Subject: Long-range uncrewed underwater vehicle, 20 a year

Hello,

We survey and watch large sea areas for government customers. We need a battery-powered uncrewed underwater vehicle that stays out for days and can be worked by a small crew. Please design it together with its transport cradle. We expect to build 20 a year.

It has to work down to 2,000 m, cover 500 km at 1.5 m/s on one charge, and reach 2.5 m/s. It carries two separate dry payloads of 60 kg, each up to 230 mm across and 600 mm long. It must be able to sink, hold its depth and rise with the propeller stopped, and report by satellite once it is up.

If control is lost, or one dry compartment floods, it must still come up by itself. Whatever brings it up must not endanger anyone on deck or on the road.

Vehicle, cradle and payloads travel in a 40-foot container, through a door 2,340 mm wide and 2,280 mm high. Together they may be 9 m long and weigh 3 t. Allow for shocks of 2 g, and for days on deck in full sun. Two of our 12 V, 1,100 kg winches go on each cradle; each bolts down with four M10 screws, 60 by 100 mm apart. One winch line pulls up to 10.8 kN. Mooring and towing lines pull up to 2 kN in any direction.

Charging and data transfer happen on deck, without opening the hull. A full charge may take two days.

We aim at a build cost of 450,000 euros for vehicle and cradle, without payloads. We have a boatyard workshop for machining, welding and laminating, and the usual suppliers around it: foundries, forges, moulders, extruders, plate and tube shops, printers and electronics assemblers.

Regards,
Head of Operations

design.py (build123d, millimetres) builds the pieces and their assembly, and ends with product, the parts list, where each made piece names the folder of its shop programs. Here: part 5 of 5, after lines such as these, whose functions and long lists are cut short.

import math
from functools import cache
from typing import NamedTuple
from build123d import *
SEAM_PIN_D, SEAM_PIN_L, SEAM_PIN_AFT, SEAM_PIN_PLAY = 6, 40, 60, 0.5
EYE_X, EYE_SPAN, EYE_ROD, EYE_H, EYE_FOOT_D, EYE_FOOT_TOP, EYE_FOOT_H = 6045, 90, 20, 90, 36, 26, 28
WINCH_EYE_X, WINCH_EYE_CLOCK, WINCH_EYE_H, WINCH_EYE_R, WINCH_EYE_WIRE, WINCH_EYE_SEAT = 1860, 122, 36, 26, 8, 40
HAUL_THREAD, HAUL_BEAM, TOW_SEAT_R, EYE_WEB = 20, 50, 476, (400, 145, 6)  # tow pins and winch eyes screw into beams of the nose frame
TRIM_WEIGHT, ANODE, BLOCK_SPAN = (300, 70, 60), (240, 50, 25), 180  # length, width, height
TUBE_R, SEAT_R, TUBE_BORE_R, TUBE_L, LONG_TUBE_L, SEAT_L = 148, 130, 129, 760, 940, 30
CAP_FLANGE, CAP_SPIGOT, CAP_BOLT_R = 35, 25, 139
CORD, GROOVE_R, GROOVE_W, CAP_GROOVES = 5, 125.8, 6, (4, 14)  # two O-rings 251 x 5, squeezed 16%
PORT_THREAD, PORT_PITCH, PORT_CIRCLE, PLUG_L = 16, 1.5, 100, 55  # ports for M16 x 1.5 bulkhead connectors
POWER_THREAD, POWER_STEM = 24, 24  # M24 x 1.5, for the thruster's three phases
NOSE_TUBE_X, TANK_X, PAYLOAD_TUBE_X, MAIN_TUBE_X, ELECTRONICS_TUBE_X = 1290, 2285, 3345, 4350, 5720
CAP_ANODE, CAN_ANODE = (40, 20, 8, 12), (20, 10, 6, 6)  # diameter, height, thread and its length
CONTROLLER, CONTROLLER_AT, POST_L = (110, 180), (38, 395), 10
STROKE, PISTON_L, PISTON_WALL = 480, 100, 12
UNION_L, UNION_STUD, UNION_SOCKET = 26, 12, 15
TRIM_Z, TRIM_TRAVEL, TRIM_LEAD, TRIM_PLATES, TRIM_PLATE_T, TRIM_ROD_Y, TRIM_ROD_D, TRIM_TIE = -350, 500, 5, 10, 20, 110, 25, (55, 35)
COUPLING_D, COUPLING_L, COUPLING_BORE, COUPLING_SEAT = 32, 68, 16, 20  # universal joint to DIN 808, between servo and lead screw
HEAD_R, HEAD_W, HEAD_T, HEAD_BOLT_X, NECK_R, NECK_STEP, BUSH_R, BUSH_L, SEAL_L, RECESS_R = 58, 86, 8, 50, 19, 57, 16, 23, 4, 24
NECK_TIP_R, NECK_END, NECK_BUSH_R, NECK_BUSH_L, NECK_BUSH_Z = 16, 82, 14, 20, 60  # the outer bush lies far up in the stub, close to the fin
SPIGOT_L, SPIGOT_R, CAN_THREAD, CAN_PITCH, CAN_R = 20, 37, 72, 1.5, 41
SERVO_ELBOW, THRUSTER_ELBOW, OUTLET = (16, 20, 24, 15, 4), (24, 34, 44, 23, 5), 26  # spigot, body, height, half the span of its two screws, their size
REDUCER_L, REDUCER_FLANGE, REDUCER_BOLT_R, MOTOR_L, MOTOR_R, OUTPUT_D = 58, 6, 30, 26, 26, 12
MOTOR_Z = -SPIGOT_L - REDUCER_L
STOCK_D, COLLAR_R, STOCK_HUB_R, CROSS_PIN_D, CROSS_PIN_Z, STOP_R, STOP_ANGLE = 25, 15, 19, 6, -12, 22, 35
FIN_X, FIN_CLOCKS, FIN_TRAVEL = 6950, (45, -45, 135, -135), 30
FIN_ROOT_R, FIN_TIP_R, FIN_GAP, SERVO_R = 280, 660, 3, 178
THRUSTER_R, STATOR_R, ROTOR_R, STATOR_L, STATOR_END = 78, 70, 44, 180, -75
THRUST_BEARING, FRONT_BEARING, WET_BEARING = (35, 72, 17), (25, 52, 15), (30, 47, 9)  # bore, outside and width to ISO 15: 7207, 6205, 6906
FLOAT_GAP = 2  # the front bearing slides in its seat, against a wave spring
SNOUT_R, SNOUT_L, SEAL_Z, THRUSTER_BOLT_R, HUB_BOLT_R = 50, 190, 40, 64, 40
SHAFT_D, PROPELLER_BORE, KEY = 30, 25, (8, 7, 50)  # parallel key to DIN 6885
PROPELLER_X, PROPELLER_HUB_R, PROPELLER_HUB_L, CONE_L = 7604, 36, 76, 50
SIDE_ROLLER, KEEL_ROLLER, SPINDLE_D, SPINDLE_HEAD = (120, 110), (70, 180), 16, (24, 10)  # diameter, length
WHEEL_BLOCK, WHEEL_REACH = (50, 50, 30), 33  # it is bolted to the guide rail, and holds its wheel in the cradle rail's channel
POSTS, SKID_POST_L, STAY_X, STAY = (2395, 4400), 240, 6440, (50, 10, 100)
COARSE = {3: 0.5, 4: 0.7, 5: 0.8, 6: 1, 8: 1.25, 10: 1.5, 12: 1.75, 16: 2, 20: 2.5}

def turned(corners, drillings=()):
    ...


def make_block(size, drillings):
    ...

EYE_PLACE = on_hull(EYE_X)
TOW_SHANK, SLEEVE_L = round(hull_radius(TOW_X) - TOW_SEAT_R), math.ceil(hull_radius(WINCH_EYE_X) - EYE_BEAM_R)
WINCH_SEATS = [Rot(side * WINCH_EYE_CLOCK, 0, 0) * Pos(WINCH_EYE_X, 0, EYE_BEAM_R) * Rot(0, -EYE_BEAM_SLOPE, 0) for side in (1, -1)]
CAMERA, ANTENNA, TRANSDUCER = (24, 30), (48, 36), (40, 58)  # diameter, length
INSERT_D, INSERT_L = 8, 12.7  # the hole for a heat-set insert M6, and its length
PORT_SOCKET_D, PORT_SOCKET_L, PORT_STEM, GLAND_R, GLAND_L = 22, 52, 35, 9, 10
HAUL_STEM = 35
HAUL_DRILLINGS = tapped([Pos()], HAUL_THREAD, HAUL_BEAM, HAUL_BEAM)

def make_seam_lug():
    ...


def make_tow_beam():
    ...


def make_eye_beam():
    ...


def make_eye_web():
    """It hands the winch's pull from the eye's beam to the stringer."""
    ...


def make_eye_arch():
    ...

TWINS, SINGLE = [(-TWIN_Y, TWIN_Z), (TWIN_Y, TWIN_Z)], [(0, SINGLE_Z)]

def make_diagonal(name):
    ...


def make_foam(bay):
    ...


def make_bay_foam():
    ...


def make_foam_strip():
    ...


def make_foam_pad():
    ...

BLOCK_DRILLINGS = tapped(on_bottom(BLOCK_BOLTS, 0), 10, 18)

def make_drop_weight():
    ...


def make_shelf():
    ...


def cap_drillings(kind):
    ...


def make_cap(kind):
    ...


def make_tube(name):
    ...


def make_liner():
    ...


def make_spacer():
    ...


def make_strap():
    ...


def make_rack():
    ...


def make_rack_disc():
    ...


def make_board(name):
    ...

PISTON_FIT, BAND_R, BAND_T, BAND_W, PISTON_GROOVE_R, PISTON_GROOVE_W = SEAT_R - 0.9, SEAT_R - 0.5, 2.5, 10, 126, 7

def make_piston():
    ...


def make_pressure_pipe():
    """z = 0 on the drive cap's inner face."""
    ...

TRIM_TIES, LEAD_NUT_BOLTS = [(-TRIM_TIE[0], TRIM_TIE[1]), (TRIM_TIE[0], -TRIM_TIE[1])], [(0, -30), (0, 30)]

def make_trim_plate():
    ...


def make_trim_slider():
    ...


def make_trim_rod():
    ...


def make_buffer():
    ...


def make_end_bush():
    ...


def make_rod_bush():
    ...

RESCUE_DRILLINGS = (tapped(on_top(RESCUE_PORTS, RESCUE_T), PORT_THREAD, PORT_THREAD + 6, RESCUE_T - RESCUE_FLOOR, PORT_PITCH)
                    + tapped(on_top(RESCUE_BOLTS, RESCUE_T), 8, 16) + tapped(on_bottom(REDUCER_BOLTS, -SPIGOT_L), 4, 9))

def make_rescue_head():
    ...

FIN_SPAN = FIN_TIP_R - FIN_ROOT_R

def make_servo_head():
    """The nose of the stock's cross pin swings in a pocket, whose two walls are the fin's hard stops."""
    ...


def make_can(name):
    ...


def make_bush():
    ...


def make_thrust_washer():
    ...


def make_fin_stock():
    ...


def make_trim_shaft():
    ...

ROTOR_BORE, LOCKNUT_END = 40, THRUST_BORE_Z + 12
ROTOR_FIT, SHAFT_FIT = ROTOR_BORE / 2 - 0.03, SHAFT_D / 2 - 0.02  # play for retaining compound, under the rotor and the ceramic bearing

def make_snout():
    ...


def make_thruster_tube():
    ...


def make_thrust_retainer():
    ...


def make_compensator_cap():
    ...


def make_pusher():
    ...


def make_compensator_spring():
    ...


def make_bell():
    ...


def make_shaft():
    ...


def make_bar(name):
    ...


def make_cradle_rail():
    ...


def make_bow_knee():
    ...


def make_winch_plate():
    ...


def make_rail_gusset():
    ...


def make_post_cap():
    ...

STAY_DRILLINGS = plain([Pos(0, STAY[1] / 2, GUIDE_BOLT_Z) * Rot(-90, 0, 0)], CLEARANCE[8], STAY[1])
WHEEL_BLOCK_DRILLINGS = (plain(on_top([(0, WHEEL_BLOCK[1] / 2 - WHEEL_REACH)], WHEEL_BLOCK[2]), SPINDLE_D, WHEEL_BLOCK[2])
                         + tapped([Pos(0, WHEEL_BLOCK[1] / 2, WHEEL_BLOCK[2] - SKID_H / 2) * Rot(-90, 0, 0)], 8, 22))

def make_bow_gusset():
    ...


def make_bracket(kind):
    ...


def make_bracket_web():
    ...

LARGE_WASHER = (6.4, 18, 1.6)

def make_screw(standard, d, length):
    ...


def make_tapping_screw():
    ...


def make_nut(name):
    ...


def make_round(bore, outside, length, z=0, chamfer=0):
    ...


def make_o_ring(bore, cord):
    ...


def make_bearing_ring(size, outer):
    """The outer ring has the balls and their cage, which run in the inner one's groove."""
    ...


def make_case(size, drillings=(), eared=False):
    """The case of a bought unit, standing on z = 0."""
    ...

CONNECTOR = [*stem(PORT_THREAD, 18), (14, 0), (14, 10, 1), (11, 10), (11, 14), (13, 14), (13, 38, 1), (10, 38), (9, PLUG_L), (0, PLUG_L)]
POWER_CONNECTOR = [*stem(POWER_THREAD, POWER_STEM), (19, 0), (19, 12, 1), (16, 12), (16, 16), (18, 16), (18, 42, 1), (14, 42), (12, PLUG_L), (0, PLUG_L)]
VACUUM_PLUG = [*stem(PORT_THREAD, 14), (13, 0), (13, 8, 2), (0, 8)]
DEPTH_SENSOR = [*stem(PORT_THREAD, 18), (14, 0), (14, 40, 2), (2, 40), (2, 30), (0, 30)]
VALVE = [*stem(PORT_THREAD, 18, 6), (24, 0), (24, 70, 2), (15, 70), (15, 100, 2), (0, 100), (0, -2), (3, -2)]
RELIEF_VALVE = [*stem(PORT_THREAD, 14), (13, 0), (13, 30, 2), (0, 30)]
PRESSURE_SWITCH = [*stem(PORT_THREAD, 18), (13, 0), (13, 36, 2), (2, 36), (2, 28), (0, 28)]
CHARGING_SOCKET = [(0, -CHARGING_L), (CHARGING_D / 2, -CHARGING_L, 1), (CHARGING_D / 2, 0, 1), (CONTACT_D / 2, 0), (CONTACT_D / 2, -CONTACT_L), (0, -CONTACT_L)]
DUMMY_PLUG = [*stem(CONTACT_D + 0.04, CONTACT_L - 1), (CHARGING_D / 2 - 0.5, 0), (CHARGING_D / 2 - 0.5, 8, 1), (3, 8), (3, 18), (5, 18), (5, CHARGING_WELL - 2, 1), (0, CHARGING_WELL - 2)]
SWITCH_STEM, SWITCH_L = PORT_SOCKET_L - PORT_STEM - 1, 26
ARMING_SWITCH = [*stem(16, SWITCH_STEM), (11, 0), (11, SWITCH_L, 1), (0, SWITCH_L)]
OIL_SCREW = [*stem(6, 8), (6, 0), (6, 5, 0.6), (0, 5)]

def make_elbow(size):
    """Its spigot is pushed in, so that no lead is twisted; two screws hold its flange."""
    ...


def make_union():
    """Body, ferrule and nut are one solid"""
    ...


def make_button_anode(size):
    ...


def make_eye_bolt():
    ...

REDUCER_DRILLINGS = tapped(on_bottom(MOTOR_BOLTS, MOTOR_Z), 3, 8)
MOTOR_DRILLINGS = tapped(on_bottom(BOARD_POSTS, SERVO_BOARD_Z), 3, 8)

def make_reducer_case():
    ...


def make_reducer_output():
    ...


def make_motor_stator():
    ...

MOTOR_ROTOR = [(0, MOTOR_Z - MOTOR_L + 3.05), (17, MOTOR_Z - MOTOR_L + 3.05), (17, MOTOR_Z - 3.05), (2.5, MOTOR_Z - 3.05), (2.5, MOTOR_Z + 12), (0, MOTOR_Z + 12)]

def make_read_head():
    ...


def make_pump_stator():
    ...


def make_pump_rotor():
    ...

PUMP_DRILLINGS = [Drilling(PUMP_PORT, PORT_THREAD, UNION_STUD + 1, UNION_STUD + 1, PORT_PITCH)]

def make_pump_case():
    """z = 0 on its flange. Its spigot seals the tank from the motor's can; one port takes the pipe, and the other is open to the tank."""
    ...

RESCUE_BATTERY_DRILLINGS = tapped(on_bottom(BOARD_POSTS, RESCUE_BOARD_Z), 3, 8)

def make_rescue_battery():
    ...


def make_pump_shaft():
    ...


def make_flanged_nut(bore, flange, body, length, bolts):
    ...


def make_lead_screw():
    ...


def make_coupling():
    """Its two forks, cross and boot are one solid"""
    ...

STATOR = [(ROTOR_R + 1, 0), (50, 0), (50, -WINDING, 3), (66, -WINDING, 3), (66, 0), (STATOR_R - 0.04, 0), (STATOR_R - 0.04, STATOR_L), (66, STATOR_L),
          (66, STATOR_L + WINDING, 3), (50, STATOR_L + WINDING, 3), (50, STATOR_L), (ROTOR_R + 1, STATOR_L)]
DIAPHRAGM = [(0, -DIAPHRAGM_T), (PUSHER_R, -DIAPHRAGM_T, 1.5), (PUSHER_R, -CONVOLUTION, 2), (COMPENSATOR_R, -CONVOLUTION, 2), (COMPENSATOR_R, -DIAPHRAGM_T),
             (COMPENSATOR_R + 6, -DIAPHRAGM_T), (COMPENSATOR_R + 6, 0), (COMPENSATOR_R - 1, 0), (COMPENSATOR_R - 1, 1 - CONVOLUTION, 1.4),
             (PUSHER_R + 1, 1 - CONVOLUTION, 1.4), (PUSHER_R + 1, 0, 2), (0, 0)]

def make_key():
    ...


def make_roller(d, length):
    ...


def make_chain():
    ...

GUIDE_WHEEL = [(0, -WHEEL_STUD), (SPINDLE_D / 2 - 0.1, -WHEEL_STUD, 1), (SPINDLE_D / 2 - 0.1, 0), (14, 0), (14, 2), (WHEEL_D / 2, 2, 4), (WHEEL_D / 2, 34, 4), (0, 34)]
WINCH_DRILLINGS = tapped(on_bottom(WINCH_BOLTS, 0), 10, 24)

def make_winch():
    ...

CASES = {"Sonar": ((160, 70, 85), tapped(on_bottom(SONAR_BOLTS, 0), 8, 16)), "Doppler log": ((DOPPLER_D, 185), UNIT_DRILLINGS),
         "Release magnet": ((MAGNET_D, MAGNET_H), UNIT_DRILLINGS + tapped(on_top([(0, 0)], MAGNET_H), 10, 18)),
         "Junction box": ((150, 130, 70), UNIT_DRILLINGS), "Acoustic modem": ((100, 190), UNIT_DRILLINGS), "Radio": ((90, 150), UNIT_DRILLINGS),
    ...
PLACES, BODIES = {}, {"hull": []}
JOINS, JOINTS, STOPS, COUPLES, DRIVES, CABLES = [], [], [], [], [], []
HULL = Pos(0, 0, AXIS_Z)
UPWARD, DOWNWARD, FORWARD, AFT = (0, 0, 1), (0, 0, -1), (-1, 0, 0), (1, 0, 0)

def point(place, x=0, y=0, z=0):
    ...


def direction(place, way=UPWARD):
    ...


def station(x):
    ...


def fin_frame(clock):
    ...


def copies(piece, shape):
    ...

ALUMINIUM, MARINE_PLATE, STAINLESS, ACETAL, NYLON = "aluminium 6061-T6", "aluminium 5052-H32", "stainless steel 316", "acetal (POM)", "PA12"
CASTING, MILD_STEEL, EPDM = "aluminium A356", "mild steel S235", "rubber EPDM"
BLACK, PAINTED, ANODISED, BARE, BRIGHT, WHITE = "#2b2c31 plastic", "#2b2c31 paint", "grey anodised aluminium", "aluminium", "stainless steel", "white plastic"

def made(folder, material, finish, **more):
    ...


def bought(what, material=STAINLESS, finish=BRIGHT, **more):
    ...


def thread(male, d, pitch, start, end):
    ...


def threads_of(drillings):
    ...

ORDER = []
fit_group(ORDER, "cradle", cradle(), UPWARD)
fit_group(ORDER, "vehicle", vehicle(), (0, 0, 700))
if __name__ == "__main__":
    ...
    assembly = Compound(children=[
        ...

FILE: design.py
        *copies("Bay diagonal", make_diagonal("Bay diagonal")),  # Bay diagonal
        *copies("Payload diagonal", make_diagonal("Payload diagonal")),  # Payload diagonal
        *copies("Joint diagonal", make_diagonal("Joint diagonal")),  # Joint diagonal
        *copies("Main diagonal", make_diagonal("Main diagonal")),  # Main diagonal
        *copies("Aft diagonal", make_diagonal("Aft diagonal")),  # Aft diagonal
        *copies("Shelf", make_shelf()),  # Shelf
        *copies("Seam lug", make_seam_lug()),  # Seam lug
        *copies("Tow beam", make_tow_beam()),  # Tow beam
        *copies("Eye beam", make_eye_beam()),  # Eye beam
        *copies("Eye web", make_eye_web()),  # Eye web
        *copies("Eye arch", make_eye_arch()),  # Eye arch
        *copies("Bow foam", make_foam("Bow")),  # Bow foam
        *copies("Nose foam", make_foam("Nose")),  # Nose foam
        *copies("Bay foam", make_bay_foam()),  # Bay foam
        *copies("Main foam", make_foam("Main")),  # Main foam
        *copies("Aft foam", make_foam("Aft")),  # Aft foam
        *copies("Foam strip", make_foam_strip()),  # Foam strip
        *copies("Foam pad", make_foam_pad()),  # Foam pad
        *copies("Drop weight", make_drop_weight()),  # Drop weight
        *copies("Trim weight", make_block(TRIM_WEIGHT, BLOCK_DRILLINGS)),  # Trim weight
        *copies("Housing tube", make_tube("Housing tube")),  # Housing tube
        *copies("Long housing tube", make_tube("Long housing tube")),  # Long housing tube
        *copies("Cylinder", make_tube("Cylinder")),  # Cylinder
        *copies("Port cap", make_cap("Port cap")),  # Port cap
        *copies("Service cap", make_cap("Service cap")),  # Service cap
        *copies("Front cap", make_cap("Front cap")),  # Front cap
        *copies("Rear cap", make_cap("Rear cap")),  # Rear cap
        *copies("Drive cap", make_cap("Drive cap")),  # Drive cap
        *copies("Tank cap", make_cap("Tank cap")),  # Tank cap
        *copies("Liner", make_liner()),  # Liner
        *copies("Strap", make_strap()),  # Strap
        *copies("Spacer", make_spacer()),  # Spacer
        *copies("Rack", make_rack()),  # Rack
        *copies("Rack disc", make_rack_disc()),  # Rack disc
        *copies("Controller board", make_board("Controller board")),  # Controller board
        *copies("Servo board", make_board("Servo board")),  # Servo board
        *copies("Leak board", make_board("Leak board")),  # Leak board
        *copies("Rescue board", make_board("Rescue board")),  # Rescue board
        *copies("Rescue head", make_rescue_head()),  # Rescue head
        *copies("Piston", make_piston()),  # Piston
        *copies("Pressure pipe", make_pressure_pipe()),  # Pressure pipe
        *copies("Trim plate", make_trim_plate()),  # Trim plate
        *copies("Trim slider", make_trim_slider()),  # Trim slider
        *copies("Trim rod", make_trim_rod()),  # Trim rod
        *copies("Buffer", make_buffer()),  # Buffer
        *copies("End bush", make_end_bush()),  # End bush
        *copies("Rod bush", make_rod_bush()),  # Rod bush
        *copies("Trim shaft", make_trim_shaft()),  # Trim shaft
        *copies("Servo head", make_servo_head()),  # Servo head
        *copies("Servo can", make_can("Servo can")),  # Servo can
        *copies("Piston can", make_can("Piston can")),  # Piston can
        *copies("Bush", make_bush()),  # Bush
        *copies("Thrust washer", make_thrust_washer()),  # Thrust washer
        *copies("Fin stock", make_fin_stock()),  # Fin stock
        *copies("Thruster snout", make_snout()),  # Thruster snout
        *copies("Thruster tube", make_thruster_tube()),  # Thruster tube
        *copies("Thruster bell", make_bell()),  # Thruster bell
        *copies("Propeller shaft", make_shaft()),  # Propeller shaft
        *copies("Thrust retainer", make_thrust_retainer()),  # Thrust retainer
        *copies("Compensator cap", make_compensator_cap()),  # Compensator cap
        *copies("Pusher", make_pusher()),  # Pusher
        *copies("Compensator spring", make_compensator_spring()),  # Compensator spring
        *copies("Sleeper", make_bar("Sleeper")),  # Sleeper
        *copies("Roller beam", make_bar("Roller beam")),  # Roller beam
        *copies("Skid", make_bar("Skid")),  # Skid
        *copies("Guide rail", make_bar("Guide rail")),  # Guide rail
        *copies("Bow beam", make_bar("Bow beam")),  # Bow beam
        *copies("Bow step", make_bar("Bow step")),  # Bow step
        *copies("Bow arm", make_bar("Bow arm")),  # Bow arm
        *copies("Bow knee", make_bow_knee()),  # Bow knee
        *copies("Winch plate", make_winch_plate()),  # Winch plate
        *copies("Cradle rail", make_cradle_rail()),  # Cradle rail
        *copies("Bow gusset", make_bow_gusset()),  # Bow gusset
        *copies("Bow brace", make_bar("Bow brace")),  # Bow brace
        *copies("Rail gusset", make_rail_gusset()),  # Rail gusset
        *copies("Skid post", make_bar("Skid post")),  # Skid post
        *copies("Post cap", make_post_cap()),  # Post cap
        *copies("Stay", make_block(STAY, STAY_DRILLINGS)),  # Stay
        *copies("Wheel block", make_block(WHEEL_BLOCK, WHEEL_BLOCK_DRILLINGS)),  # Wheel block
        *copies("Side bracket", make_bracket("Side")),  # Side bracket
        *copies("Bracket web", make_bracket_web()),  # Bracket web
        *copies("Keel bracket", make_bracket("Keel")),  # Keel bracket
        *copies("Side roller", make_roller(*SIDE_ROLLER)),  # Side roller
        *copies("Black roller", make_roller(*SIDE_ROLLER)),  # Black roller
        *copies("Keel roller", make_roller(*KEEL_ROLLER)),  # Keel roller
        *copies("Guide wheel", turned(GUIDE_WHEEL)),  # Guide wheel
        *copies("Winch", make_winch()),  # Winch
        *copies("Chain", make_chain()),  # Chain
        *copies("Sonar", make_case(*CASES["Sonar"])),  # Sonar
        *copies("Doppler log", make_case(*CASES["Doppler log"])),  # Doppler log
        *copies("Release magnet", make_case(*CASES["Release magnet"])),  # Release magnet
        *copies("Anode", make_case(*CASES["Anode"])),  # Anode
        *copies("Cap anode", make_button_anode(CAP_ANODE)),  # Cap anode
        *copies("Can anode", make_button_anode(CAN_ANODE)),  # Can anode
        *copies("Junction box", make_case(*CASES["Junction box"])),  # Junction box
        *copies("Acoustic modem", make_case(*CASES["Acoustic modem"])),  # Acoustic modem
        *copies("Radio", make_case(*CASES["Radio"])),  # Radio
        *copies("Battery module", make_case(*CASES["Battery module"])),  # Battery module
        *copies("Switchgear", make_case(*CASES["Switchgear"])),  # Switchgear
        *copies("Thruster drive", make_case(*CASES["Thruster drive"])),  # Thruster drive
        *copies("Dock socket", make_case(*CASES["Dock socket"])),  # Dock socket
        *copies("Dock plug", make_case(*CASES["Dock plug"])),  # Dock plug
        *copies("Contactor", make_case(*CASES["Contactor"])),  # Contactor
        *copies("Charge contactor", make_case(*CASES["Charge contactor"])),  # Charge contactor
        *copies("Bus block", make_case(*CASES["Bus block"])),  # Bus block
        *copies("Fuse block", make_case(*CASES["Fuse block"])),  # Fuse block
        *copies("Converter", make_case(*CASES["Converter"])),  # Converter
        *copies("Emergency battery", make_case(*CASES["Emergency battery"])),  # Emergency battery
        *copies("Rescue battery", make_rescue_battery()),  # Rescue battery
        *copies("Computer", make_case(*CASES["Computer"])),  # Computer
        *copies("Navigator", make_case(*CASES["Navigator"])),  # Navigator
        *copies("Antenna", make_round(0, *ANTENNA)),  # Antenna
        *copies("Modem transducer", make_round(0, *TRANSDUCER, chamfer=2)),  # Modem transducer
        *copies("Camera", make_round(0, *CAMERA, chamfer=1)),  # Camera
        *copies("Depth sensor", turned(DEPTH_SENSOR)),  # Depth sensor
        *copies("Pressure switch", turned(PRESSURE_SWITCH)),  # Pressure switch
        *copies("Level sensor", make_case(*CASES["Level sensor"])),  # Level sensor
        *copies("Arming switch", turned(ARMING_SWITCH)),  # Arming switch
        *copies("Arming magnet", make_round(0, 7.9, 5)),  # Arming magnet
        *copies("Sea valve", turned(VALVE)),  # Sea valve
        *copies("Relief valve", turned(RELIEF_VALVE)),  # Relief valve
        *copies("Air valve", turned(VACUUM_PLUG)),  # Air valve
        *copies("Union", make_union()),  # Union
        *copies("Guide band", make_round(2 * (BAND_R - BAND_T), 2 * BAND_R, BAND_W)),  # Guide band
        *copies("Connector", turned(CONNECTOR)),  # Connector
        *copies("Charging socket", turned(CHARGING_SOCKET)),  # Charging socket
        *copies("Dummy plug", turned(DUMMY_PLUG)),  # Dummy plug
        *copies("Power connector", turned(POWER_CONNECTOR)),  # Power connector
        *copies("Eye bolt", make_eye_bolt()),  # Eye bolt
        *copies("Thrust shim", make_round(OUTPUT_D + 0.2, 32, 0.8)),  # Thrust shim
        *copies("Vacuum plug", turned(VACUUM_PLUG)),  # Vacuum plug
        *copies("Oil plug", turned(VACUUM_PLUG)),  # Oil plug
        *copies("Oil screw", turned(OIL_SCREW)),  # Oil screw
        *copies("Servo elbow", make_elbow(SERVO_ELBOW)),  # Servo elbow
        *copies("Piston elbow", make_elbow(SERVO_ELBOW)),  # Piston elbow
        *copies("Thruster elbow", make_elbow(THRUSTER_ELBOW)),  # Thruster elbow
        *copies("Reducer case", make_reducer_case()),  # Reducer case
        *copies("Reducer output", make_reducer_output()),  # Reducer output
        *copies("Reducer sun", make_round(5, 12, 10, MOTOR_Z + 2)),  # Reducer sun
        *copies("Trim reducer case", make_reducer_case()),  # Trim reducer case
        *copies("Trim reducer output", make_reducer_output()),  # Trim reducer output
        *copies("Trim reducer sun", make_round(5, 12, 10, MOTOR_Z + 2)),  # Trim reducer sun
        *copies("Servo stator", make_motor_stator()),  # Servo stator
        *copies("Servo rotor", turned(MOTOR_ROTOR)),  # Servo rotor
        *copies("Pump stator", make_pump_stator()),  # Pump stator
        *copies("Pump rotor", make_pump_rotor()),  # Pump rotor
        *copies("Pump case", make_pump_case()),  # Pump case
        *copies("Pump shaft", make_pump_shaft()),  # Pump shaft
        *copies("Encoder ring", make_round(2 * COLLAR_R + 0.06, 35, 4)),  # Encoder ring
        *copies("Encoder head", make_read_head()),  # Encoder head
        *copies("Turn counter", make_read_head()),  # Turn counter
        *copies("Shaft seal", make_round(STOCK_D, 2 * BUSH_R, SEAL_L)),  # Shaft seal
        *copies("Neck bush", make_round(STOCK_D + 0.08, 2 * NECK_BUSH_R, NECK_BUSH_L, chamfer=0.4)),  # Neck bush
        *copies("Lead screw", make_lead_screw()),  # Lead screw
        *copies("Lead nut", make_flanged_nut(24, 76, 41.8, 40, LEAD_NUT_BOLTS)),  # Lead nut
        *copies("Universal joint", make_coupling()),  # Universal joint
        *copies("Thrust bearing outer", make_bearing_ring(THRUST_BEARING, True)),  # Thrust bearing outer
        *copies("Thrust bearing inner", make_bearing_ring(THRUST_BEARING, False)),  # Thrust bearing inner
        *copies("Front bearing outer", make_bearing_ring(FRONT_BEARING, True)),  # Front bearing outer
        *copies("Front bearing inner", make_bearing_ring(FRONT_BEARING, False)),  # Front bearing inner
        *copies("Wave spring", make_round(45, 51, FLOAT_GAP)),  # Wave spring
        *copies("Wet bearing outer", make_bearing_ring(WET_BEARING, True)),  # Wet bearing outer
        *copies("Wet bearing inner", make_bearing_ring(WET_BEARING, False)),  # Wet bearing inner
        *copies("Shaft locknut", make_round(35, 50, 11.3, chamfer=0.5)),  # Shaft locknut
        *copies("Thruster stator", turned(STATOR)),  # Thruster stator
        *copies("Thruster rotor", make_round(ROTOR_BORE, 2 * ROTOR_R, STATOR_L, chamfer=0.5)),  # Thruster rotor
        *copies("Face seal", make_round(2 * SHAFT_FIT - 0.04, 44, SEAL_Z - LOCKNUT_END, chamfer=1)),  # Face seal
        *copies("Seal seat", make_round(SHAFT_D + 1, 45, 10)),  # Seal seat
        *copies("Diaphragm", turned(DIAPHRAGM)),  # Diaphragm
        *copies("Key", make_key()),  # Key
        *copies("Cap O-ring", make_o_ring(251, CORD)),  # Cap O-ring
        *copies("Can O-ring", make_o_ring(70.4, 2)),  # Can O-ring
        *copies("Port O-ring", make_o_ring(14, 2)),  # Port O-ring
        *copies("Thruster O-ring", make_o_ring(134.6, 3)),  # Thruster O-ring
        *copies("Cross pin", make_round(0, CROSS_PIN_D + 0.02, 40, chamfer=0.6)),  # Cross pin
        *copies("Hub pin", make_round(0, 6.04, 35, chamfer=0.6)),  # Hub pin
        *copies("Drive pin", make_round(0, 5.04, COUPLING_D - 2, chamfer=0.5)),  # Drive pin
        *copies("Fin pin", make_round(0, 6.04, 30, chamfer=0.6)),  # Fin pin
        *copies("Seam pin", make_round(0, SEAM_PIN_D + 0.04, SEAM_PIN_L, chamfer=0.6)),  # Seam pin
        *copies("Insert", make_round(6, INSERT_D, INSERT_L, -INSERT_L)),  # Insert
        *copies("Standoff", make_round(3, 4.2, POST_L)),  # Standoff
        *copies("Tie rod", make_round(0, 10, 715, -715)),  # Tie rod
        *copies("Trim tie", make_round(0, 12, 270, -270)),  # Trim tie
        *copies("Lock nut M8", make_nut("ISO7040 M8")),  # Lock nut M8
        *copies("Lock nut M10", make_nut("ISO7040 M10")),  # Lock nut M10
        *copies("Lock nut M12", make_nut("ISO7040 M12")),  # Lock nut M12
        *copies("Lock nut M20", make_nut("ISO7040 M20")),  # Lock nut M20
        *copies("Large washer", make_round(*LARGE_WASHER)),  # Large washer
        *copies("Tapping screw", make_tapping_screw()),  # Tapping screw
        *copies("Sunk screw M5x16", make_screw("ISO10642", 5, 16)),  # Sunk screw M5x16
        *copies("Sunk screw M6x25", make_screw("ISO10642", 6, 25)),  # Sunk screw M6x25
        *copies("Screw M3x6", make_screw("ISO4762", 3, 6)),  # Screw M3x6
        *copies("Screw M3x30", make_screw("ISO4762", 3, 30)),  # Screw M3x30
        *copies("Screw M4x10", make_screw("ISO4762", 4, 10)),  # Screw M4x10
        *copies("Screw M4x14", make_screw("ISO4762", 4, 14)),  # Screw M4x14
        *copies("Screw M5x12", make_screw("ISO4762", 5, 12)),  # Screw M5x12
        *copies("Screw M5x16", make_screw("ISO4762", 5, 16)),  # Screw M5x16
        *copies("Screw M5x20", make_screw("ISO4762", 5, 20)),  # Screw M5x20
        *copies("Screw M6x12", make_screw("ISO4762", 6, 12)),  # Screw M6x12
        *copies("Screw M6x16", make_screw("ISO4762", 6, 16)),  # Screw M6x16
        *copies("Screw M6x20", make_screw("ISO4762", 6, 20)),  # Screw M6x20
        *copies("Screw M6x25", make_screw("ISO4762", 6, 25)),  # Screw M6x25
        *copies("Screw M6x30", make_screw("ISO4762", 6, 30)),  # Screw M6x30
        *copies("Screw M6x45", make_screw("ISO4762", 6, 45)),  # Screw M6x45
        *copies("Screw M6x50", make_screw("ISO4762", 6, 50)),  # Screw M6x50
        *copies("Screw M6x65", make_screw("ISO4762", 6, 65)),  # Screw M6x65
        *copies("Screw M8x16", make_screw("ISO4762", 8, 16)),  # Screw M8x16
        *copies("Screw M8x25", make_screw("ISO4762", 8, 25)),  # Screw M8x25
        *copies("Screw M8x80", make_screw("ISO4762", 8, 80)),  # Screw M8x80
        *copies("Screw M8x90", make_screw("ISO4762", 8, 90)),  # Screw M8x90
        *copies("Screw M10x25", make_screw("ISO4762", 10, 25)),  # Screw M10x25
        *copies("Screw M10x40", make_screw("ISO4762", 10, 40)),  # Screw M10x40
        *copies("Screw M10x55", make_screw("ISO4762", 10, 55)),  # Screw M10x55
        *copies("Screw M10x100", make_screw("ISO4762", 10, 100)),  # Screw M10x100
    ])

    PIECES = {
        "Nose upper shell": made("nose_upper_shell", "ABS", BLACK),
        "Nose lower shell": made("nose_lower_shell", "ABS", BLACK),
        "Middle upper shell": made("middle_upper_shell", "ABS", BLACK),
        "Middle lower shell": made("middle_lower_shell", "ABS", BLACK),
        "Main upper shell": made("main_upper_shell", "ABS", BLACK),
        "Main lower shell": made("main_lower_shell", "ABS", BLACK),
        "Tail upper shell": made("tail_upper_shell", "ABS", BLACK),
        "Tail lower shell": made("tail_lower_shell", "ABS", BLACK),
        "Fairing": made("fairing", NYLON, "#1b1c20 plastic"),
        "Hatch": made("hatch", NYLON, BLACK),
        "Vent": made("vent", STAINLESS, BRIGHT),
        "Port bezel": made("port_bezel", NYLON, BLACK),
        "Port socket": made("port_socket", STAINLESS, BRIGHT, threads=thread(False, 16, 2, PORT_SOCKET_L - GLAND_L, 0)),
        "Port cap disc": made("port_cap_disc", "PVC", "#101012 plastic", threads=thread(True, 16, 2, -PORT_STEM, -GLAND_L - 2)),
        "Eye": made("eye", STAINLESS, BRIGHT),
        "Eye plate": made("eye_plate", MARINE_PLATE, BARE),
        "Eye foot": made("eye_foot", STAINLESS, BRIGHT),
        "Tow pin": made("tow_pin", STAINLESS, BRIGHT, threads=thread(True, HAUL_THREAD, COARSE[HAUL_THREAD], -HAUL_STEM, -4.5)),
        "Eye sleeve": made("eye_sleeve", STAINLESS, BRIGHT),
        "Fin": made("fin", ACETAL, BLACK),
        "Fin stub": made("fin_stub", NYLON, BLACK),
        "Servo seat": made("servo_seat", NYLON, WHITE),
        "Stern hub": made("stern_hub", ALUMINIUM, PAINTED),
        "Strut": made("strut", ALUMINIUM, PAINTED),
        "Ring": made("ring", CASTING, PAINTED),
        "Propeller": made("propeller", CASTING, PAINTED),
        "End cone": made("end_cone", ALUMINIUM, PAINTED),
        "Nose stringer": made("nose_stringer", MARINE_PLATE, BARE),
        "Middle stringer": made("middle_stringer", MARINE_PLATE, BARE),
        "Main stringer": made("main_stringer", MARINE_PLATE, BARE),
        "Tail stringer": made("tail_stringer", MARINE_PLATE, BARE),
        "Tail lug": made("tail_lug", MARINE_PLATE, BARE),
        "Nose rail": made("nose_rail", MARINE_PLATE, BARE),
        "Middle rail": made("middle_rail", MARINE_PLATE, BARE),
        "Main rail": made("main_rail", MARINE_PLATE, BARE),
        "Tail rail": made("tail_rail", MARINE_PLATE, BARE),
        "Bow rib": made("bow_rib", MARINE_PLATE, BARE),
        "Sensor rib": made("sensor_rib", MARINE_PLATE, BARE),
        "Nose rib": made("nose_rib", MARINE_PLATE, BARE),
        "Joint ring": made("joint_ring", MARINE_PLATE, BARE),
        "Main rib": made("main_rib", MARINE_PLATE, BARE),
        "Main end ring": made("main_end_ring", MARINE_PLATE, BARE),
        "Tail rib": made("tail_rib", MARINE_PLATE, BARE),
        "Thruster bulkhead": made("thruster_bulkhead", MARINE_PLATE, BARE),
        "Tail ring": made("tail_ring", MARINE_PLATE, BARE),
        "Nose saddle front": made("nose_saddle_front", MARINE_PLATE, BARE),
        "Nose saddle rear": made("nose_saddle_rear", MARINE_PLATE, BARE),
        "Bay saddle": made("bay_saddle", MARINE_PLATE, BARE),
        "Main saddle front": made("main_saddle_front", MARINE_PLATE, BARE),
        "Main saddle rear": made("main_saddle_rear", MARINE_PLATE, BARE),
        "Aft saddle front": made("aft_saddle_front", MARINE_PLATE, BARE),
        "Aft saddle rear": made("aft_saddle_rear", MARINE_PLATE, BARE),
        "Nose diagonal": made("nose_diagonal", MARINE_PLATE, BARE),
        "Tow diagonal": made("tow_diagonal", MARINE_PLATE, BARE),
        "Tank diagonal": made("tank_diagonal", MARINE_PLATE, BARE),
        "Bay diagonal": made("bay_diagonal", MARINE_PLATE, BARE),
        "Payload diagonal": made("payload_diagonal", MARINE_PLATE, BARE),
        "Joint diagonal": made("joint_diagonal", MARINE_PLATE, BARE),
        "Main diagonal": made("main_diagonal", MARINE_PLATE, BARE),
        "Aft diagonal": made("aft_diagonal", MARINE_PLATE, BARE),
        "Shelf": made("shelf", MARINE_PLATE, BARE),
        "Seam lug": made("seam_lug", ALUMINIUM, BARE),
        "Tow beam": made("tow_beam", ALUMINIUM, BARE, threads=threads_of(HAUL_DRILLINGS)),
        "Eye beam": made("eye_beam", ALUMINIUM, BARE),
        "Eye web": made("eye_web", MARINE_PLATE, BARE),
        "Eye arch": made("eye_arch", MARINE_PLATE, BARE),
        "Bow foam": made("bow_foam", "foam", "#e0b83a plastic"),
        "Nose foam": made("nose_foam", "foam", "#e0b83a plastic"),
        "Bay foam": made("bay_foam", "foam", "#e0b83a plastic"),
        "Main foam": made("main_foam", "foam", "#e0b83a plastic"),
        "Aft foam": made("aft_foam", "foam", "#e0b83a plastic"),
        "Foam pad": made("foam_pad", EPDM, "black rubber"),
        "Drop weight": made("drop_weight", MILD_STEEL, PAINTED),
        "Trim weight": made("trim_weight", MILD_STEEL, PAINTED),
        "Housing tube": made("housing_tube", ALUMINIUM, ANODISED),
        "Long housing tube": made("long_housing_tube", ALUMINIUM, ANODISED),
        "Cylinder": made("cylinder", ALUMINIUM, ANODISED),
        "Port cap": made("port_cap", ALUMINIUM, ANODISED, threads=threads_of(cap_drillings("Port cap"))),
        "Service cap": made("service_cap", ALUMINIUM, ANODISED, threads=threads_of(cap_drillings("Service cap"))),
        "Front cap": made("front_cap", ALUMINIUM, ANODISED, threads=threads_of(cap_drillings("Front cap"))),
        "Rear cap": made("rear_cap", ALUMINIUM, ANODISED, threads=threads_of(cap_drillings("Rear cap"))),
        "Drive cap": made("drive_cap", ALUMINIUM, ANODISED, threads=thread(True, CAN_THREAD, CAN_PITCH, -CAP_FLANGE - SPIGOT_L, -CAP_FLANGE - 11) + threads_of(cap_drillings("Drive cap"))),
        "Tank cap": made("tank_cap", ALUMINIUM, ANODISED, threads=threads_of(cap_drillings("Tank cap"))),
        "Liner": made("liner", EPDM, "black rubber"),
        "Strap": made("strap", STAINLESS, BRIGHT),
        "Spacer": made("spacer", ALUMINIUM, BARE),
        "Rack": made("rack", MARINE_PLATE, BARE),
        "Rack disc": made("rack_disc", ACETAL, WHITE),
        "Controller board": made("controller_board", "FR4", "green plastic"),
        "Servo board": made("servo_board", "FR4", "green plastic"),
        "Leak board": made("leak_board", "FR4", "green plastic"),
        "Rescue board": made("rescue_board", "FR4", "green plastic"),
        "Rescue head": made("rescue_head", ALUMINIUM, ANODISED, threads=thread(True, CAN_THREAD, CAN_PITCH, -SPIGOT_L, -11) + threads_of(RESCUE_DRILLINGS)),
        "Piston": made("piston", ALUMINIUM, ANODISED),
        "Pressure pipe": made("pressure_pipe", STAINLESS, BRIGHT),
        "Trim plate": made("trim_plate", STAINLESS, BRIGHT),
        "Trim slider": made("trim_slider", ACETAL, WHITE),
        "Trim rod": made("trim_rod", STAINLESS, BRIGHT),
        "Buffer": made("buffer", EPDM, "black rubber"),
        "End bush": made("end_bush", ACETAL, WHITE),
        "Rod bush": made("rod_bush", ACETAL, WHITE),
        "Trim shaft": made("trim_shaft", STAINLESS, BRIGHT),
        "Servo head": made("servo_head", ALUMINIUM, ANODISED, threads=thread(True, CAN_THREAD, CAN_PITCH, -SPIGOT_L, -11)),
        "Servo can": made("servo_can", ALUMINIUM, ANODISED, threads=thread(False, CAN_THREAD, CAN_PITCH, -10, -SPIGOT_L - 3)),
        "Piston can": made("piston_can", ALUMINIUM, ANODISED, threads=thread(False, CAN_THREAD, CAN_PITCH, -10, -SPIGOT_L - 3)),
        "Bush": made("bush", ACETAL, WHITE),
        "Thrust washer": made("thrust_washer", ACETAL, WHITE),
        "Fin stock": made("fin_stock", STAINLESS, BRIGHT),
        "Thruster snout": made("thruster_snout", ALUMINIUM, ANODISED),
        "Thruster tube": made("thruster_tube", ALUMINIUM, ANODISED),
        "Thruster bell": made("thruster_bell", ALUMINIUM, ANODISED),
        "Propeller shaft": made("propeller_shaft", STAINLESS, BRIGHT),
        "Thrust retainer": made("thrust_retainer", STAINLESS, BRIGHT),
        "Compensator cap": made("compensator_cap", ALUMINIUM, ANODISED),
        "Pusher": made("pusher", ACETAL, WHITE),
        "Compensator spring": made("compensator_spring", "stainless steel 304", BRIGHT),
        "Sleeper": made("sleeper", ALUMINIUM, BARE),
        "Roller beam": made("roller_beam", ALUMINIUM, BARE),
        "Skid": made("skid", ALUMINIUM, BARE),
        "Guide rail": made("guide_rail", ALUMINIUM, BARE),
        "Bow beam": made("bow_beam", ALUMINIUM, BARE),
        "Bow step": made("bow_step", ALUMINIUM, BARE),
        "Bow arm": made("bow_arm", ALUMINIUM, BARE),
        "Bow knee": made("bow_knee", MARINE_PLATE, BARE),
        "Winch plate": made("winch_plate", MARINE_PLATE, BARE),
        "Cradle rail": made("cradle_rail", ALUMINIUM, BARE),
        "Bow gusset": made("bow_gusset", MARINE_PLATE, BARE),
        "Bow brace": made("bow_brace", ALUMINIUM, BARE),
        "Rail gusset": made("rail_gusset", MARINE_PLATE, BARE),
        "Skid post": made("skid_post", ALUMINIUM, BARE),
        "Post cap": made("post_cap", MARINE_PLATE, BARE),
        "Stay": made("stay", ALUMINIUM, BARE),
        "Wheel block": made("wheel_block", ALUMINIUM, BARE),
        "Side bracket": made("side_bracket", MARINE_PLATE, BARE),
        "Bracket web": made("bracket_web", MARINE_PLATE, BARE),
        "Keel bracket": made("keel_bracket", MARINE_PLATE, BARE),
        "Side roller": bought("boat roller 120 x 110 on its spindle", "TPU", "#1488e0 plastic", grams=1200),
        "Black roller": bought("rubber boat roller 120 x 110 on its spindle", "rubber NR", "black rubber", grams=1200),
        "Keel roller": bought("keel roller 70 x 180 on its spindle", "TPU", "#1488e0 plastic", grams=900),
        "Guide wheel": bought("guide wheel 120 x 32 on its stud", "TPU", "#f0d030 plastic", grams=450),
        "Winch": bought("electric winch 12 V 1100 kg", MILD_STEEL, "black paint", grams=6000, threads=threads_of(WINCH_DRILLINGS)),
        "Chain": bought("galvanised chain 6 mm, 9 links", MILD_STEEL, "zinc steel", grams=220),
        "Sonar": bought("forward-looking sonar 24 V 20 W", ALUMINIUM, "black paint", grams=1900, threads=threads_of(CASES["Sonar"][1])),
        "Doppler log": bought("Doppler velocity log 600 kHz 24 V 10 W", ALUMINIUM, "black paint", grams=4200, threads=threads_of(CASES["Doppler log"][1])),
        "Release magnet": bought("subsea electro-permanent magnet 3500 N with two separate coils, released by a pulse of 24 V 40 W in either", MILD_STEEL, "black paint", grams=6500, threads=threads_of(CASES["Release magnet"][1])),
        "Anode": bought("zinc anode 2 kg with two M10 inserts", "zinc", "zinc steel", grams=2000, threads=threads_of(CASES["Anode"][1])),
        "Cap anode": bought("zinc button anode 40 x 20 with a stud M8", "zinc", "zinc steel", grams=180, threads=thread(True, CAP_ANODE[2], 1.25, 0, -CAP_ANODE[3])),
        "Can anode": bought("zinc button anode 20 x 10 with a stud M6", "zinc", "zinc steel", grams=23, threads=thread(True, CAN_ANODE[2], 1, 0, -CAN_ANODE[3])),
        "Junction box": bought("oil-filled junction box, 8 ways, with fuses and a pressure-tolerant Ethernet switch", ACETAL, "#d96a1e plastic", grams=1300, threads=threads_of(CASES["Junction box"][1])),
        "Acoustic modem": bought("acoustic modem 24 V 15 W for a remote transducer, with a self-powered 37.5 kHz pinger", ALUMINIUM, "black paint", grams=2600, threads=threads_of(CASES["Acoustic modem"][1])),
        "Radio": bought("subsea GNSS, Iridium and Wi-Fi beacon 24 V 8 W", ALUMINIUM, "black paint", grams=1700, threads=threads_of(CASES["Radio"][1])),
        "Battery module": bought("lithium-ion battery module 48 V 4.6 kWh with protection circuit and thermistor", ALUMINIUM, "#2f62b0 plastic", grams=24000),
        "Switchgear": bought("battery disconnect unit 48 V with contactor, precharge, 40 A fuse and CAN monitor", "PA6-GF30 V0", "#d96a1e plastic", grams=700),
        "Thruster drive": bought("brushless motor controller 48 V 100 A with Hall, CAN and enable inputs", ALUMINIUM, "black paint", grams=900),
        "Dock socket": bought("floating blind-mate connector with guide pins: 2 x 100 A, 2 x 40 A, 8 x 10 A and 20 signals", "PA6-GF30 V0", "black plastic", grams=220),
        "Dock plug": bought("floating blind-mate connector with guide pins: 2 x 100 A, 2 x 40 A, 8 x 10 A and 20 signals", "PA6-GF30 V0", "black plastic", grams=240),
        "Contactor": bought("sealed contactor 48 V 200 A, coil 24 V", "PA6-GF30 V0", "black plastic", grams=430, threads=threads_of(CASES["Contactor"][1])),
        "Charge contactor": bought("sealed two-pole contactor 48 V 60 A, coil 24 V", "PA6-GF30 V0", "black plastic", grams=400, threads=threads_of(CASES["Charge contactor"][1])),
        "Bus block": bought("48 V distribution block with bus bars for 200 A and five fuses", "PA6-GF30 V0", "#d96a1e plastic", grams=650, threads=threads_of(CASES["Bus block"][1])),
        "Fuse block": bought("24 V fuse block for 100 A, six blade fuses and a return bar", "PA6-GF30 V0", "#d96a1e plastic", grams=160, threads=threads_of(CASES["Fuse block"][1])),
        "Converter": bought("isolated DC-DC converter 48 V to 24 V 1500 W", ALUMINIUM, BARE, grams=850, threads=threads_of(CASES["Converter"][1])),
        "Emergency battery": bought("six-cell lithium-ion battery 22 V 100 Wh with fuse, protection circuit and thermistor", "ABS V0", "#2f62b0 plastic", grams=900, threads=threads_of(CASES["Emergency battery"][1])),
        "Rescue battery": bought("six-cell lithium-ion battery 22 V 24 Wh with fuse, protection circuit and thermistor", "ABS V0", "#2f62b0 plastic", grams=230, threads=threads_of(RESCUE_BATTERY_DRILLINGS)),
        "Computer": bought("mission computer 24 V 15 W with CAN and five Ethernet ports, fanless", ALUMINIUM, "black paint", grams=800, threads=threads_of(CASES["Computer"][1])),
        "Navigator": bought("fibre-optic inertial navigator 24 V 12 W", ALUMINIUM, "#d96a1e paint", grams=2800, threads=threads_of(CASES["Navigator"][1])),
        "Antenna": bought("GNSS, Iridium and Wi-Fi antenna, potted", "ABS", WHITE, grams=110),
        "Modem transducer": bought("potted transducer of the acoustic modem and its pinger, with a 2.5 m lead", "TPU", "#1b1c20 plastic", grams=190),
        "Camera": bought("subsea camera with strobe 24 V 3 W", STAINLESS, "chrome", grams=60),
        "Depth sensor": bought("pressure transducer 250 bar", grams=180, threads=thread(True, PORT_THREAD, PORT_PITCH, 0, -18)),
        "Pressure switch": bought("pressure switch M16 x 1.5 with seal, 4 A, closes at 0.3 bar, proof against 300 bar", grams=130, threads=thread(True, PORT_THREAD, PORT_PITCH, 0, -18)),
        "Level sensor": bought("laser distance sensor 24 V 1 W, 0 to 1 m", "ABS", "black plastic", grams=70),
        "Arming switch": bought("subsea reed switch M16, 2 A", ACETAL, "black plastic", grams=30, threads=thread(True, 16, 2, 0, -SWITCH_STEM)),
        "Arming magnet": bought("sheathed magnet 8 x 5", grams=2),
        "Sea valve": bought("subsea twin solenoid valve, two normally closed seats in series and a strainer, 24 V 16 W 250 bar", grams=1050, threads=thread(True, PORT_THREAD, PORT_PITCH, 0, -18)),
        "Relief valve": bought("relief valve M16 x 1.5, opens at 7 bar over the sea, tight against 250 bar", grams=120, threads=thread(True, PORT_THREAD, PORT_PITCH, 0, -14)),
        "Air valve": bought("air charging valve M16 x 1.5 with a sealed cap for 250 bar", grams=50, threads=thread(True, PORT_THREAD, PORT_PITCH, 0, -14)),
        "Union": bought("compression union for 6 mm tube, stud M16 x 1.5 with bonded seal, 400 bar", grams=50, threads=thread(True, PORT_THREAD, PORT_PITCH, 0, -UNION_STUD)),
        "Foam strip": bought("self-adhesive hollow sealing strip 20 x 9, 100 cut from the reel", EPDM, "black rubber", grams=9),
        "Guide band": bought("piston guide band 10 x 2.5, cut from tape with a scarf joint", "PTFE", "dark grey plastic", grams=44),

        "Connector": bought("keyed bulkhead connector M16, 2 x 40 A and 8 signals, with its face seal and plug", STAINLESS, "black rubber", grams=140, threads=thread(True, PORT_THREAD, PORT_PITCH, 0, -18)),
        "Charging socket": bought("wet-mate socket, 2 x 40 A, pilot and Ethernet, moulded onto its cable", "rubber CR", "black rubber", grams=60),
        "Dummy plug": bought("sealing dummy plug for the wet-mate socket, with a pull cord", "rubber CR", "black rubber", grams=8),
        "Power connector": bought("keyed bulkhead connector M24, 3 x 80 A and 5 signals, with its face seal and plug", STAINLESS, "black rubber", grams=380, threads=thread(True, POWER_THREAD, PORT_PITCH, 0, -POWER_STEM)),
        "Eye bolt": bought("swivel load ring M20, 2 t in any direction", grams=520, threads=thread(True, HAUL_THREAD, COARSE[HAUL_THREAD], 0, -HAUL_STEM - SLEEVE_L)),
        "Thrust shim": bought("PTFE thrust washer 12 x 32 x 0.8", "PTFE", WHITE, grams=1),
        "Vacuum plug": bought("vacuum port M16 x 1.5 with seal and relief valve", grams=50, threads=thread(True, PORT_THREAD, PORT_PITCH, 0, -14)),
        "Oil plug": bought("filling plug M16 x 1.5 with seal and relief valve, 1 bar", grams=50, threads=thread(True, PORT_THREAD, PORT_PITCH, 0, -14)),
        "Oil screw": bought("filling plug M6 with seal", grams=6, threads=thread(True, 6, 1, 0, -8)),
        "Servo elbow": bought("keyed swivel elbow connector, flanged, oil-filled, with its seals and plug", STAINLESS, "black rubber", grams=80),
        "Piston elbow": bought("keyed swivel elbow connector, flanged, with its seals and plug", STAINLESS, "black rubber", grams=80),
        "Thruster elbow": bought("keyed swivel elbow connector, flanged, 3 x 80 A and 5 signals, with its seals and plug", STAINLESS, "black rubber", grams=400),
        "Reducer case": bought("planetary reducer 52 mm 156:1, 30 N m, 45 at the peak", "steel C45", "steel", grams=430, threads=threads_of(REDUCER_DRILLINGS)),
        "Reducer output": bought("planetary reducer 52 mm 156:1, 30 N m, 45 at the peak", "steel C45", "steel", grams=330),
        "Reducer sun": bought("planetary reducer 52 mm 156:1, 30 N m, 45 at the peak", "steel C45", "steel", grams=8),
        "Trim reducer case": bought("planetary reducer 52 mm 36:1, 15 N m", "steel C45", "steel", grams=430, threads=threads_of(REDUCER_DRILLINGS)),
        "Trim reducer output": bought("planetary reducer 52 mm 36:1, 15 N m", "steel C45", "steel", grams=330),
        "Trim reducer sun": bought("planetary reducer 52 mm 36:1, 15 N m", "steel C45", "steel", grams=8),
        "Servo stator": bought("flat brushless motor 24 V 70 W 0.13 N m with Hall sensors", "steel DC01", "black paint", grams=130, threads=threads_of(MOTOR_DRILLINGS)),
        "Servo rotor": bought("flat brushless motor 24 V 70 W 0.13 N m with Hall sensors", "steel C45", "steel", grams=80),
        "Pump stator": bought("brushless motor 48 V 400 W 1 N m, 2 at the peak, with Hall sensors and its own CAN drive", "steel DC01", "black paint", grams=950),
        "Pump rotor": bought("brushless motor 48 V 400 W 1 N m, 2 at the peak, with Hall sensors and its own CAN drive", "steel C45", "steel", grams=400),
        "Pump case": bought("reversible sea-water piston pump 0.25 cm3, 250 bar, with its seals, filter and coupling", grams=1600, threads=threads_of(PUMP_DRILLINGS)),
        "Pump shaft": bought("reversible sea-water piston pump 0.25 cm3, 250 bar, with its seals, filter and coupling", grams=550),
        "Encoder ring": bought("magnetic encoder ring 30 x 35", grams=7),
        "Encoder head": bought("absolute magnetic encoder read head 3.3 V", "ABS", "black plastic", grams=2),
        "Turn counter": bought("multi-turn absolute magnetic encoder read head 3.3 V, without a battery", "ABS", "black plastic", grams=2),
        "Shaft seal": bought("rotary shaft seal 25 x 32 x 4", "rubber NBR", "black rubber", grams=2),
        "Neck bush": bought("self-lubricating polymer bush 25 x 28 x 20, for sea water", "PTFE", "dark grey plastic", grams=4),
        "Lead screw": bought("lead screw Tr24 x 5 with flanged nut", grams=2200),
        "Lead nut": bought("lead screw Tr24 x 5 with flanged nut", ACETAL, WHITE, grams=120),
        "Universal joint": bought("universal joint DIN 808, 16 x 32 x 68, with a greased boot", grams=260),
        "Thrust bearing outer": bought("angular contact ball bearing 7207", "bearing steel 100Cr6", "steel", grams=190),
        "Thrust bearing inner": bought("angular contact ball bearing 7207", "bearing steel 100Cr6", "steel", grams=95),
        "Front bearing outer": bought("deep groove ball bearing 25 x 52 x 15", "bearing steel 100Cr6", "steel", grams=85),
        "Front bearing inner": bought("deep groove ball bearing 25 x 52 x 15", "bearing steel 100Cr6", "steel", grams=43),
        "Wave spring": bought("wave spring 45 x 51 for a bearing, 3.5 free, 150 N at 2", "stainless spring steel 301", BRIGHT, grams=4),
        "Wet bearing outer": bought("ceramic ball bearing 6906", "ceramic", WHITE, grams=24),
        "Wet bearing inner": bought("ceramic ball bearing 6906", "ceramic", WHITE, grams=12),
        "Shaft locknut": bought("self-locking bearing nut GUK 35 x 1.5", "steel C45", "steel", grams=65, threads=thread(False, 35, 1.5, 0, 11.3)),
        "Thruster stator": bought("frameless brushless motor 48 V 3 kW 45 N m with Hall sensors", "electrical steel M400-50A", "copper", grams=12500),
        "Thruster rotor": bought("frameless brushless motor 48 V 3 kW 45 N m with Hall sensors", "steel C45", "steel", grams=6500),
        "Face seal": bought("spring-loaded mechanical face seal 30 mm with rubber bellows", grams=150),
        "Seal seat": bought("ceramic seal seat 30 mm in its rubber cup", "ceramic", WHITE, grams=30),
        "Diaphragm": bought("rolling diaphragm 92 mm", "rubber NBR", "black rubber", grams=30),
        "Key": bought("parallel key DIN 6885 A 8 x 7 x 50", grams=21),
        "Cap O-ring": bought("ORING 251x5", "rubber NBR", "black rubber"),
        "Can O-ring": bought("ORING 70.4x2", "rubber NBR", "black rubber"),
        "Port O-ring": bought("ORING 14x2", "rubber NBR", "black rubber"),
        "Thruster O-ring": bought("ORING 134.6x3", "rubber NBR", "black rubber"),
        "Cross pin": bought("hardened dowel pin ISO 8734 6 x 40", "bearing steel 100Cr6", "steel", grams=9),
        "Hub pin": bought("coiled spring pin ISO 8750 6 x 35", grams=6),
        "Drive pin": bought("coiled spring pin ISO 8750 5 x 30", grams=4),
        "Fin pin": bought("coiled spring pin ISO 8750 6 x 30", grams=5),
        "Seam pin": bought("coiled spring pin ISO 8750 6 x 40", grams=7),
        "Insert": bought("heat-set insert M6 x 12.7, knurled 8.7 for a hole of 8", grams=2, threads=thread(False, 6, 1, 0, -INSERT_L)),
        "Standoff": bought("STANDOFF M3x10"),
        "Tie rod": bought("ROD M10x715"),
        "Trim tie": bought("ROD M12x270"),
        "Lock nut M8": bought("ISO7040 M8"),
        "Lock nut M10": bought("ISO7040 M10"),
        "Lock nut M12": bought("ISO7040 M12"),
        "Lock nut M20": bought("ISO7040 M20"),
        "Large washer": bought("large washer ISO 7093 6.4 x 18 x 1.6", grams=3),
        "Tapping screw": bought("TAPPING 4.2x13"),
        "Sunk screw M5x16": bought("ISO10642 M5x16"),
        "Sunk screw M6x25": bought("ISO10642 M6x25"),
        "Screw M3x6": bought("ISO4762 M3x6"),
        "Screw M3x30": bought("ISO4762 M3x30"),
        "Screw M4x10": bought("ISO4762 M4x10"),
        "Screw M4x14": bought("ISO4762 M4x14"),
        "Screw M5x12": bought("ISO4762 M5x12"),
        "Screw M5x16": bought("ISO4762 M5x16"),
        "Screw M5x20": bought("ISO4762 M5x20"),
        "Screw M6x12": bought("ISO4762 M6x12"),
        "Screw M6x16": bought("ISO4762 M6x16"),
        "Screw M6x20": bought("ISO4762 M6x20"),
        "Screw M6x25": bought("ISO4762 M6x25"),
        "Screw M6x30": bought("ISO4762 M6x30"),
        "Screw M6x45": bought("ISO4762 M6x45"),
        "Screw M6x50": bought("ISO4762 M6x50"),
        "Screw M6x65": bought("ISO4762 M6x65"),
        "Screw M8x16": bought("ISO4762 M8x16"),
        "Screw M8x25": bought("ISO4762 M8x25"),
        "Screw M8x80": bought("ISO4762 M8x80"),
        "Screw M8x90": bought("ISO4762 M8x90"),
        "Screw M10x25": bought("ISO4762 M10x25"),
        "Screw M10x40": bought("ISO4762 M10x40"),
        "Screw M10x55": bought("ISO4762 M10x55"),
        "Screw M10x100": bought("ISO4762 M10x100"),
    }

    def helm(pitch=0, yaw=0):
        """The X-tail steers with all four fins at once."""
        return {f"fin {k}": pitch * math.copysign(1, clock) + yaw * math.copysign(1, 90 - abs(clock)) for k, clock in enumerate(FIN_CLOCKS, 1)}

    def ballast(share):
        """-1 floods the cylinders and sends the trim mass forward; 1 is for surfacing."""
        tanks = {f"{side} {part}": share * full for side in ("left", "right") for part, full in (("piston", STROKE / 2), ("pump", 1800))}
        return {**tanks, "trim": share * TRIM_TRAVEL / 2}

    product = {
        "name": "Speartooth large uncrewed underwater vehicle",
        "yearly": 20,
        "pieces": PIECES,
        "bodies": BODIES,
        "joins": JOINS,
        "joints": JOINTS,
        "stops": STOPS,
        "couples": COUPLES,
        "drives": DRIVES,
        "tools": [{"on": f"Housing tube-{k}", "at": point(station(PAYLOAD_TUBE_X + TUBE_L / 2), *seat), "payload_kg": 60} for k, seat in enumerate(TWINS, 4)],
        "balances": True,
        # Rails
        #   48 V, 160 A: four 13.8 kWh packs, each fused at 40 A, 14 mm cables to the front cap, pairs of 5 mm leads to the bars of the bus block.
        #       Drive contactor: thruster drive (75 A peak, fuse 80 A, 7 mm pair through the dock) and two pumps (18 A peak, fuses 15 A slow, 3 mm pairs).
        #       Converter contactor: the converter (27 A peak, fuse 40 A, 5 mm leads). Both together peak at 138 A.
        #       Two-pole charge contactor: 40 A, fused, from the socket under the port cap: 12 mm cable, rear cap, dock. Only the shore plug's pilot closes it,
        #       so neither pole of the battery reaches the socket at sea.
        #   24 V, 62 A: the converter, a 6 mm pair to the fuse block. It peaks at 51 A: four fins and the trim servo at 8.2 A, and 10 A for the rest.
        #       Each servo has a 10 A fuse there; the controller board has one of 15 A (3.5 mm pair), and fuses each branch that leaves it.
        #   24 V, 3 A, in reserve: the emergency battery, a 2 mm pair to the controller board, which charges it from the converter or the shore plug's pilot.
        #       It carries the controller, the contactor coils, the depth sensor and the release magnet's first coil. The enable line has a fuse of its own.
        #   22 V, 3 A, apart from all that: the rescue battery in the rescue unit, a 3 mm lead to the rescue board, which charges it from NOSE through a diode.
        #       It carries that board, the magnet's second coil (5 mm cable of its own), and the radio beacon and strobe (6 mm cable to the junction box).
        #   3.3 V, 0.5 A: a regulator on the controller board, the rescue board and each servo board.
        # Motors
        #   Thruster and its Hall sensors: thruster drive, rear cap's top port, 18 mm cable. CAN and enable: socket STERN, 6 mm loom, dock.
        #   Four fin servos: the servo board in each can, leads in 16 mm oil-filled hoses to the rear cap. Power: 8 mm loom to the dock; CAN: STERN.
        #   Trim servo: the same board and hose, to the front cap; CAN: TRIM. Two pumps: a drive in each motor, 9 mm cables; CAN and enable: PUMP.
        #       None has a brake: the shut sea valves hold the tanks' water, and the lead screw holds the trim mass.
        #   Hall sensors and absolute output encoders (multi-turn on the trim screw): inputs of their servo board, on 2 mm leads inside the can.
        #   Two sea valves: switched outputs VALVE, 6 mm cables to the front cap's inner ports. Contactor coils: outputs COIL, 2 mm leads.
        # Sensors
        #   Sonar, Doppler log, modem, camera, radio and release magnet: junction box, 12 mm trunk to the front cap. The antenna's coaxial lead ends at the radio.
        #       From there, 24 V, CAN and the first coil's output come from NOSE, and a 4 mm Ethernet lead goes to the mission computer.
        #       The modem's transducer stands in the fairing, on a 5 mm lead. Pressure switches: 3 mm leads to DIVED, and to SWITCH on the rescue board.
        #   Navigator and mission computer: 4 mm leads to their sockets, and Ethernet between them. Depth sensor: 3 mm lead, dock, analogue input on STERN.
        #   Level sensors, which read each piston's place: 6 mm cables, analogue inputs on TANK. Payloads: 8 mm cables, 24 V and CAN on PAYLOAD, and Ethernet.
        #   Pack monitors: CAN and enable on PACK, 3 mm leads. All nine leak boards: 3.3 V and the leak line on PACK, PAYLOAD, TANK and STERN.
        #   The shore plug's pilot also powers the mission computer, whose data leave by the same socket.
        # Start and stop
        #   Screwing the port cap in closes the reed switch under it (5 mm cable): the reserve wakes the controller, which closes the contactors.
        #   Taking the cap out cuts their coils, and so all drives; the weight stays on its magnet.
        #   A leak or a flat battery opens them too, and the controller drops the weight. The rescue unit drops it if the controller's beat stops
        #       or the mission's time runs out, and runs the beacon and the strobe for a day. The controller ends the dive if the rescue unit falls silent.
        #   Each release coil is fed through its own pressure switch, which is open above 3 m: no fault can drop the weight on deck.
        "cables": CABLES,
        "order": ORDER,
        "show": [{"move": {"propeller": 360}, "seconds": 0.8, "steady": True},
                 {"move": {"propeller": 1080, **helm(pitch=25), **ballast(-1)}, "seconds": 1.4, "steady": True},
                 {"move": {"propeller": 1800, **helm(yaw=25), **ballast(0)}, "seconds": 1.4, "steady": True},
                 {"move": {"propeller": 2520, **helm(pitch=-25), **ballast(1)}, "seconds": 1.4, "steady": True},
                 {"move": {"propeller": 2880, **helm(), **ballast(0)}, "seconds": 1, "steady": True}],
        "spec": {"grams": 2000000 + 200000,
                 "volts": 48, "watts": 3600, "ip": 68,
                 "loads": [{"on": "Fin-1", "newtons": 400, "way": direction(fin_frame(FIN_CLOCKS[0]), (0, 1, 0)), "at": point(fin_frame(FIN_CLOCKS[0]), z=FIN_ROOT_R + FIN_SPAN / 2)},
                           {"on": "Propeller-1", "newtons": 600, "way": list(FORWARD), "at": point(station(PROPELLER_X))},
                           {"on": "Eye bolt-1", "newtons": 10800, "way": list(FORWARD), "at": point(HULL * WINCH_SEATS[0], z=SLEEVE_L + WINCH_EYE_H)},
                           *({"on": "Eye-1", "newtons": 2000, "way": list(way), "at": point(HULL * EYE_PLACE, z=EYE_H - EYE_ROD)} for way in (AFT, (0, -1, 0)))]},
    }
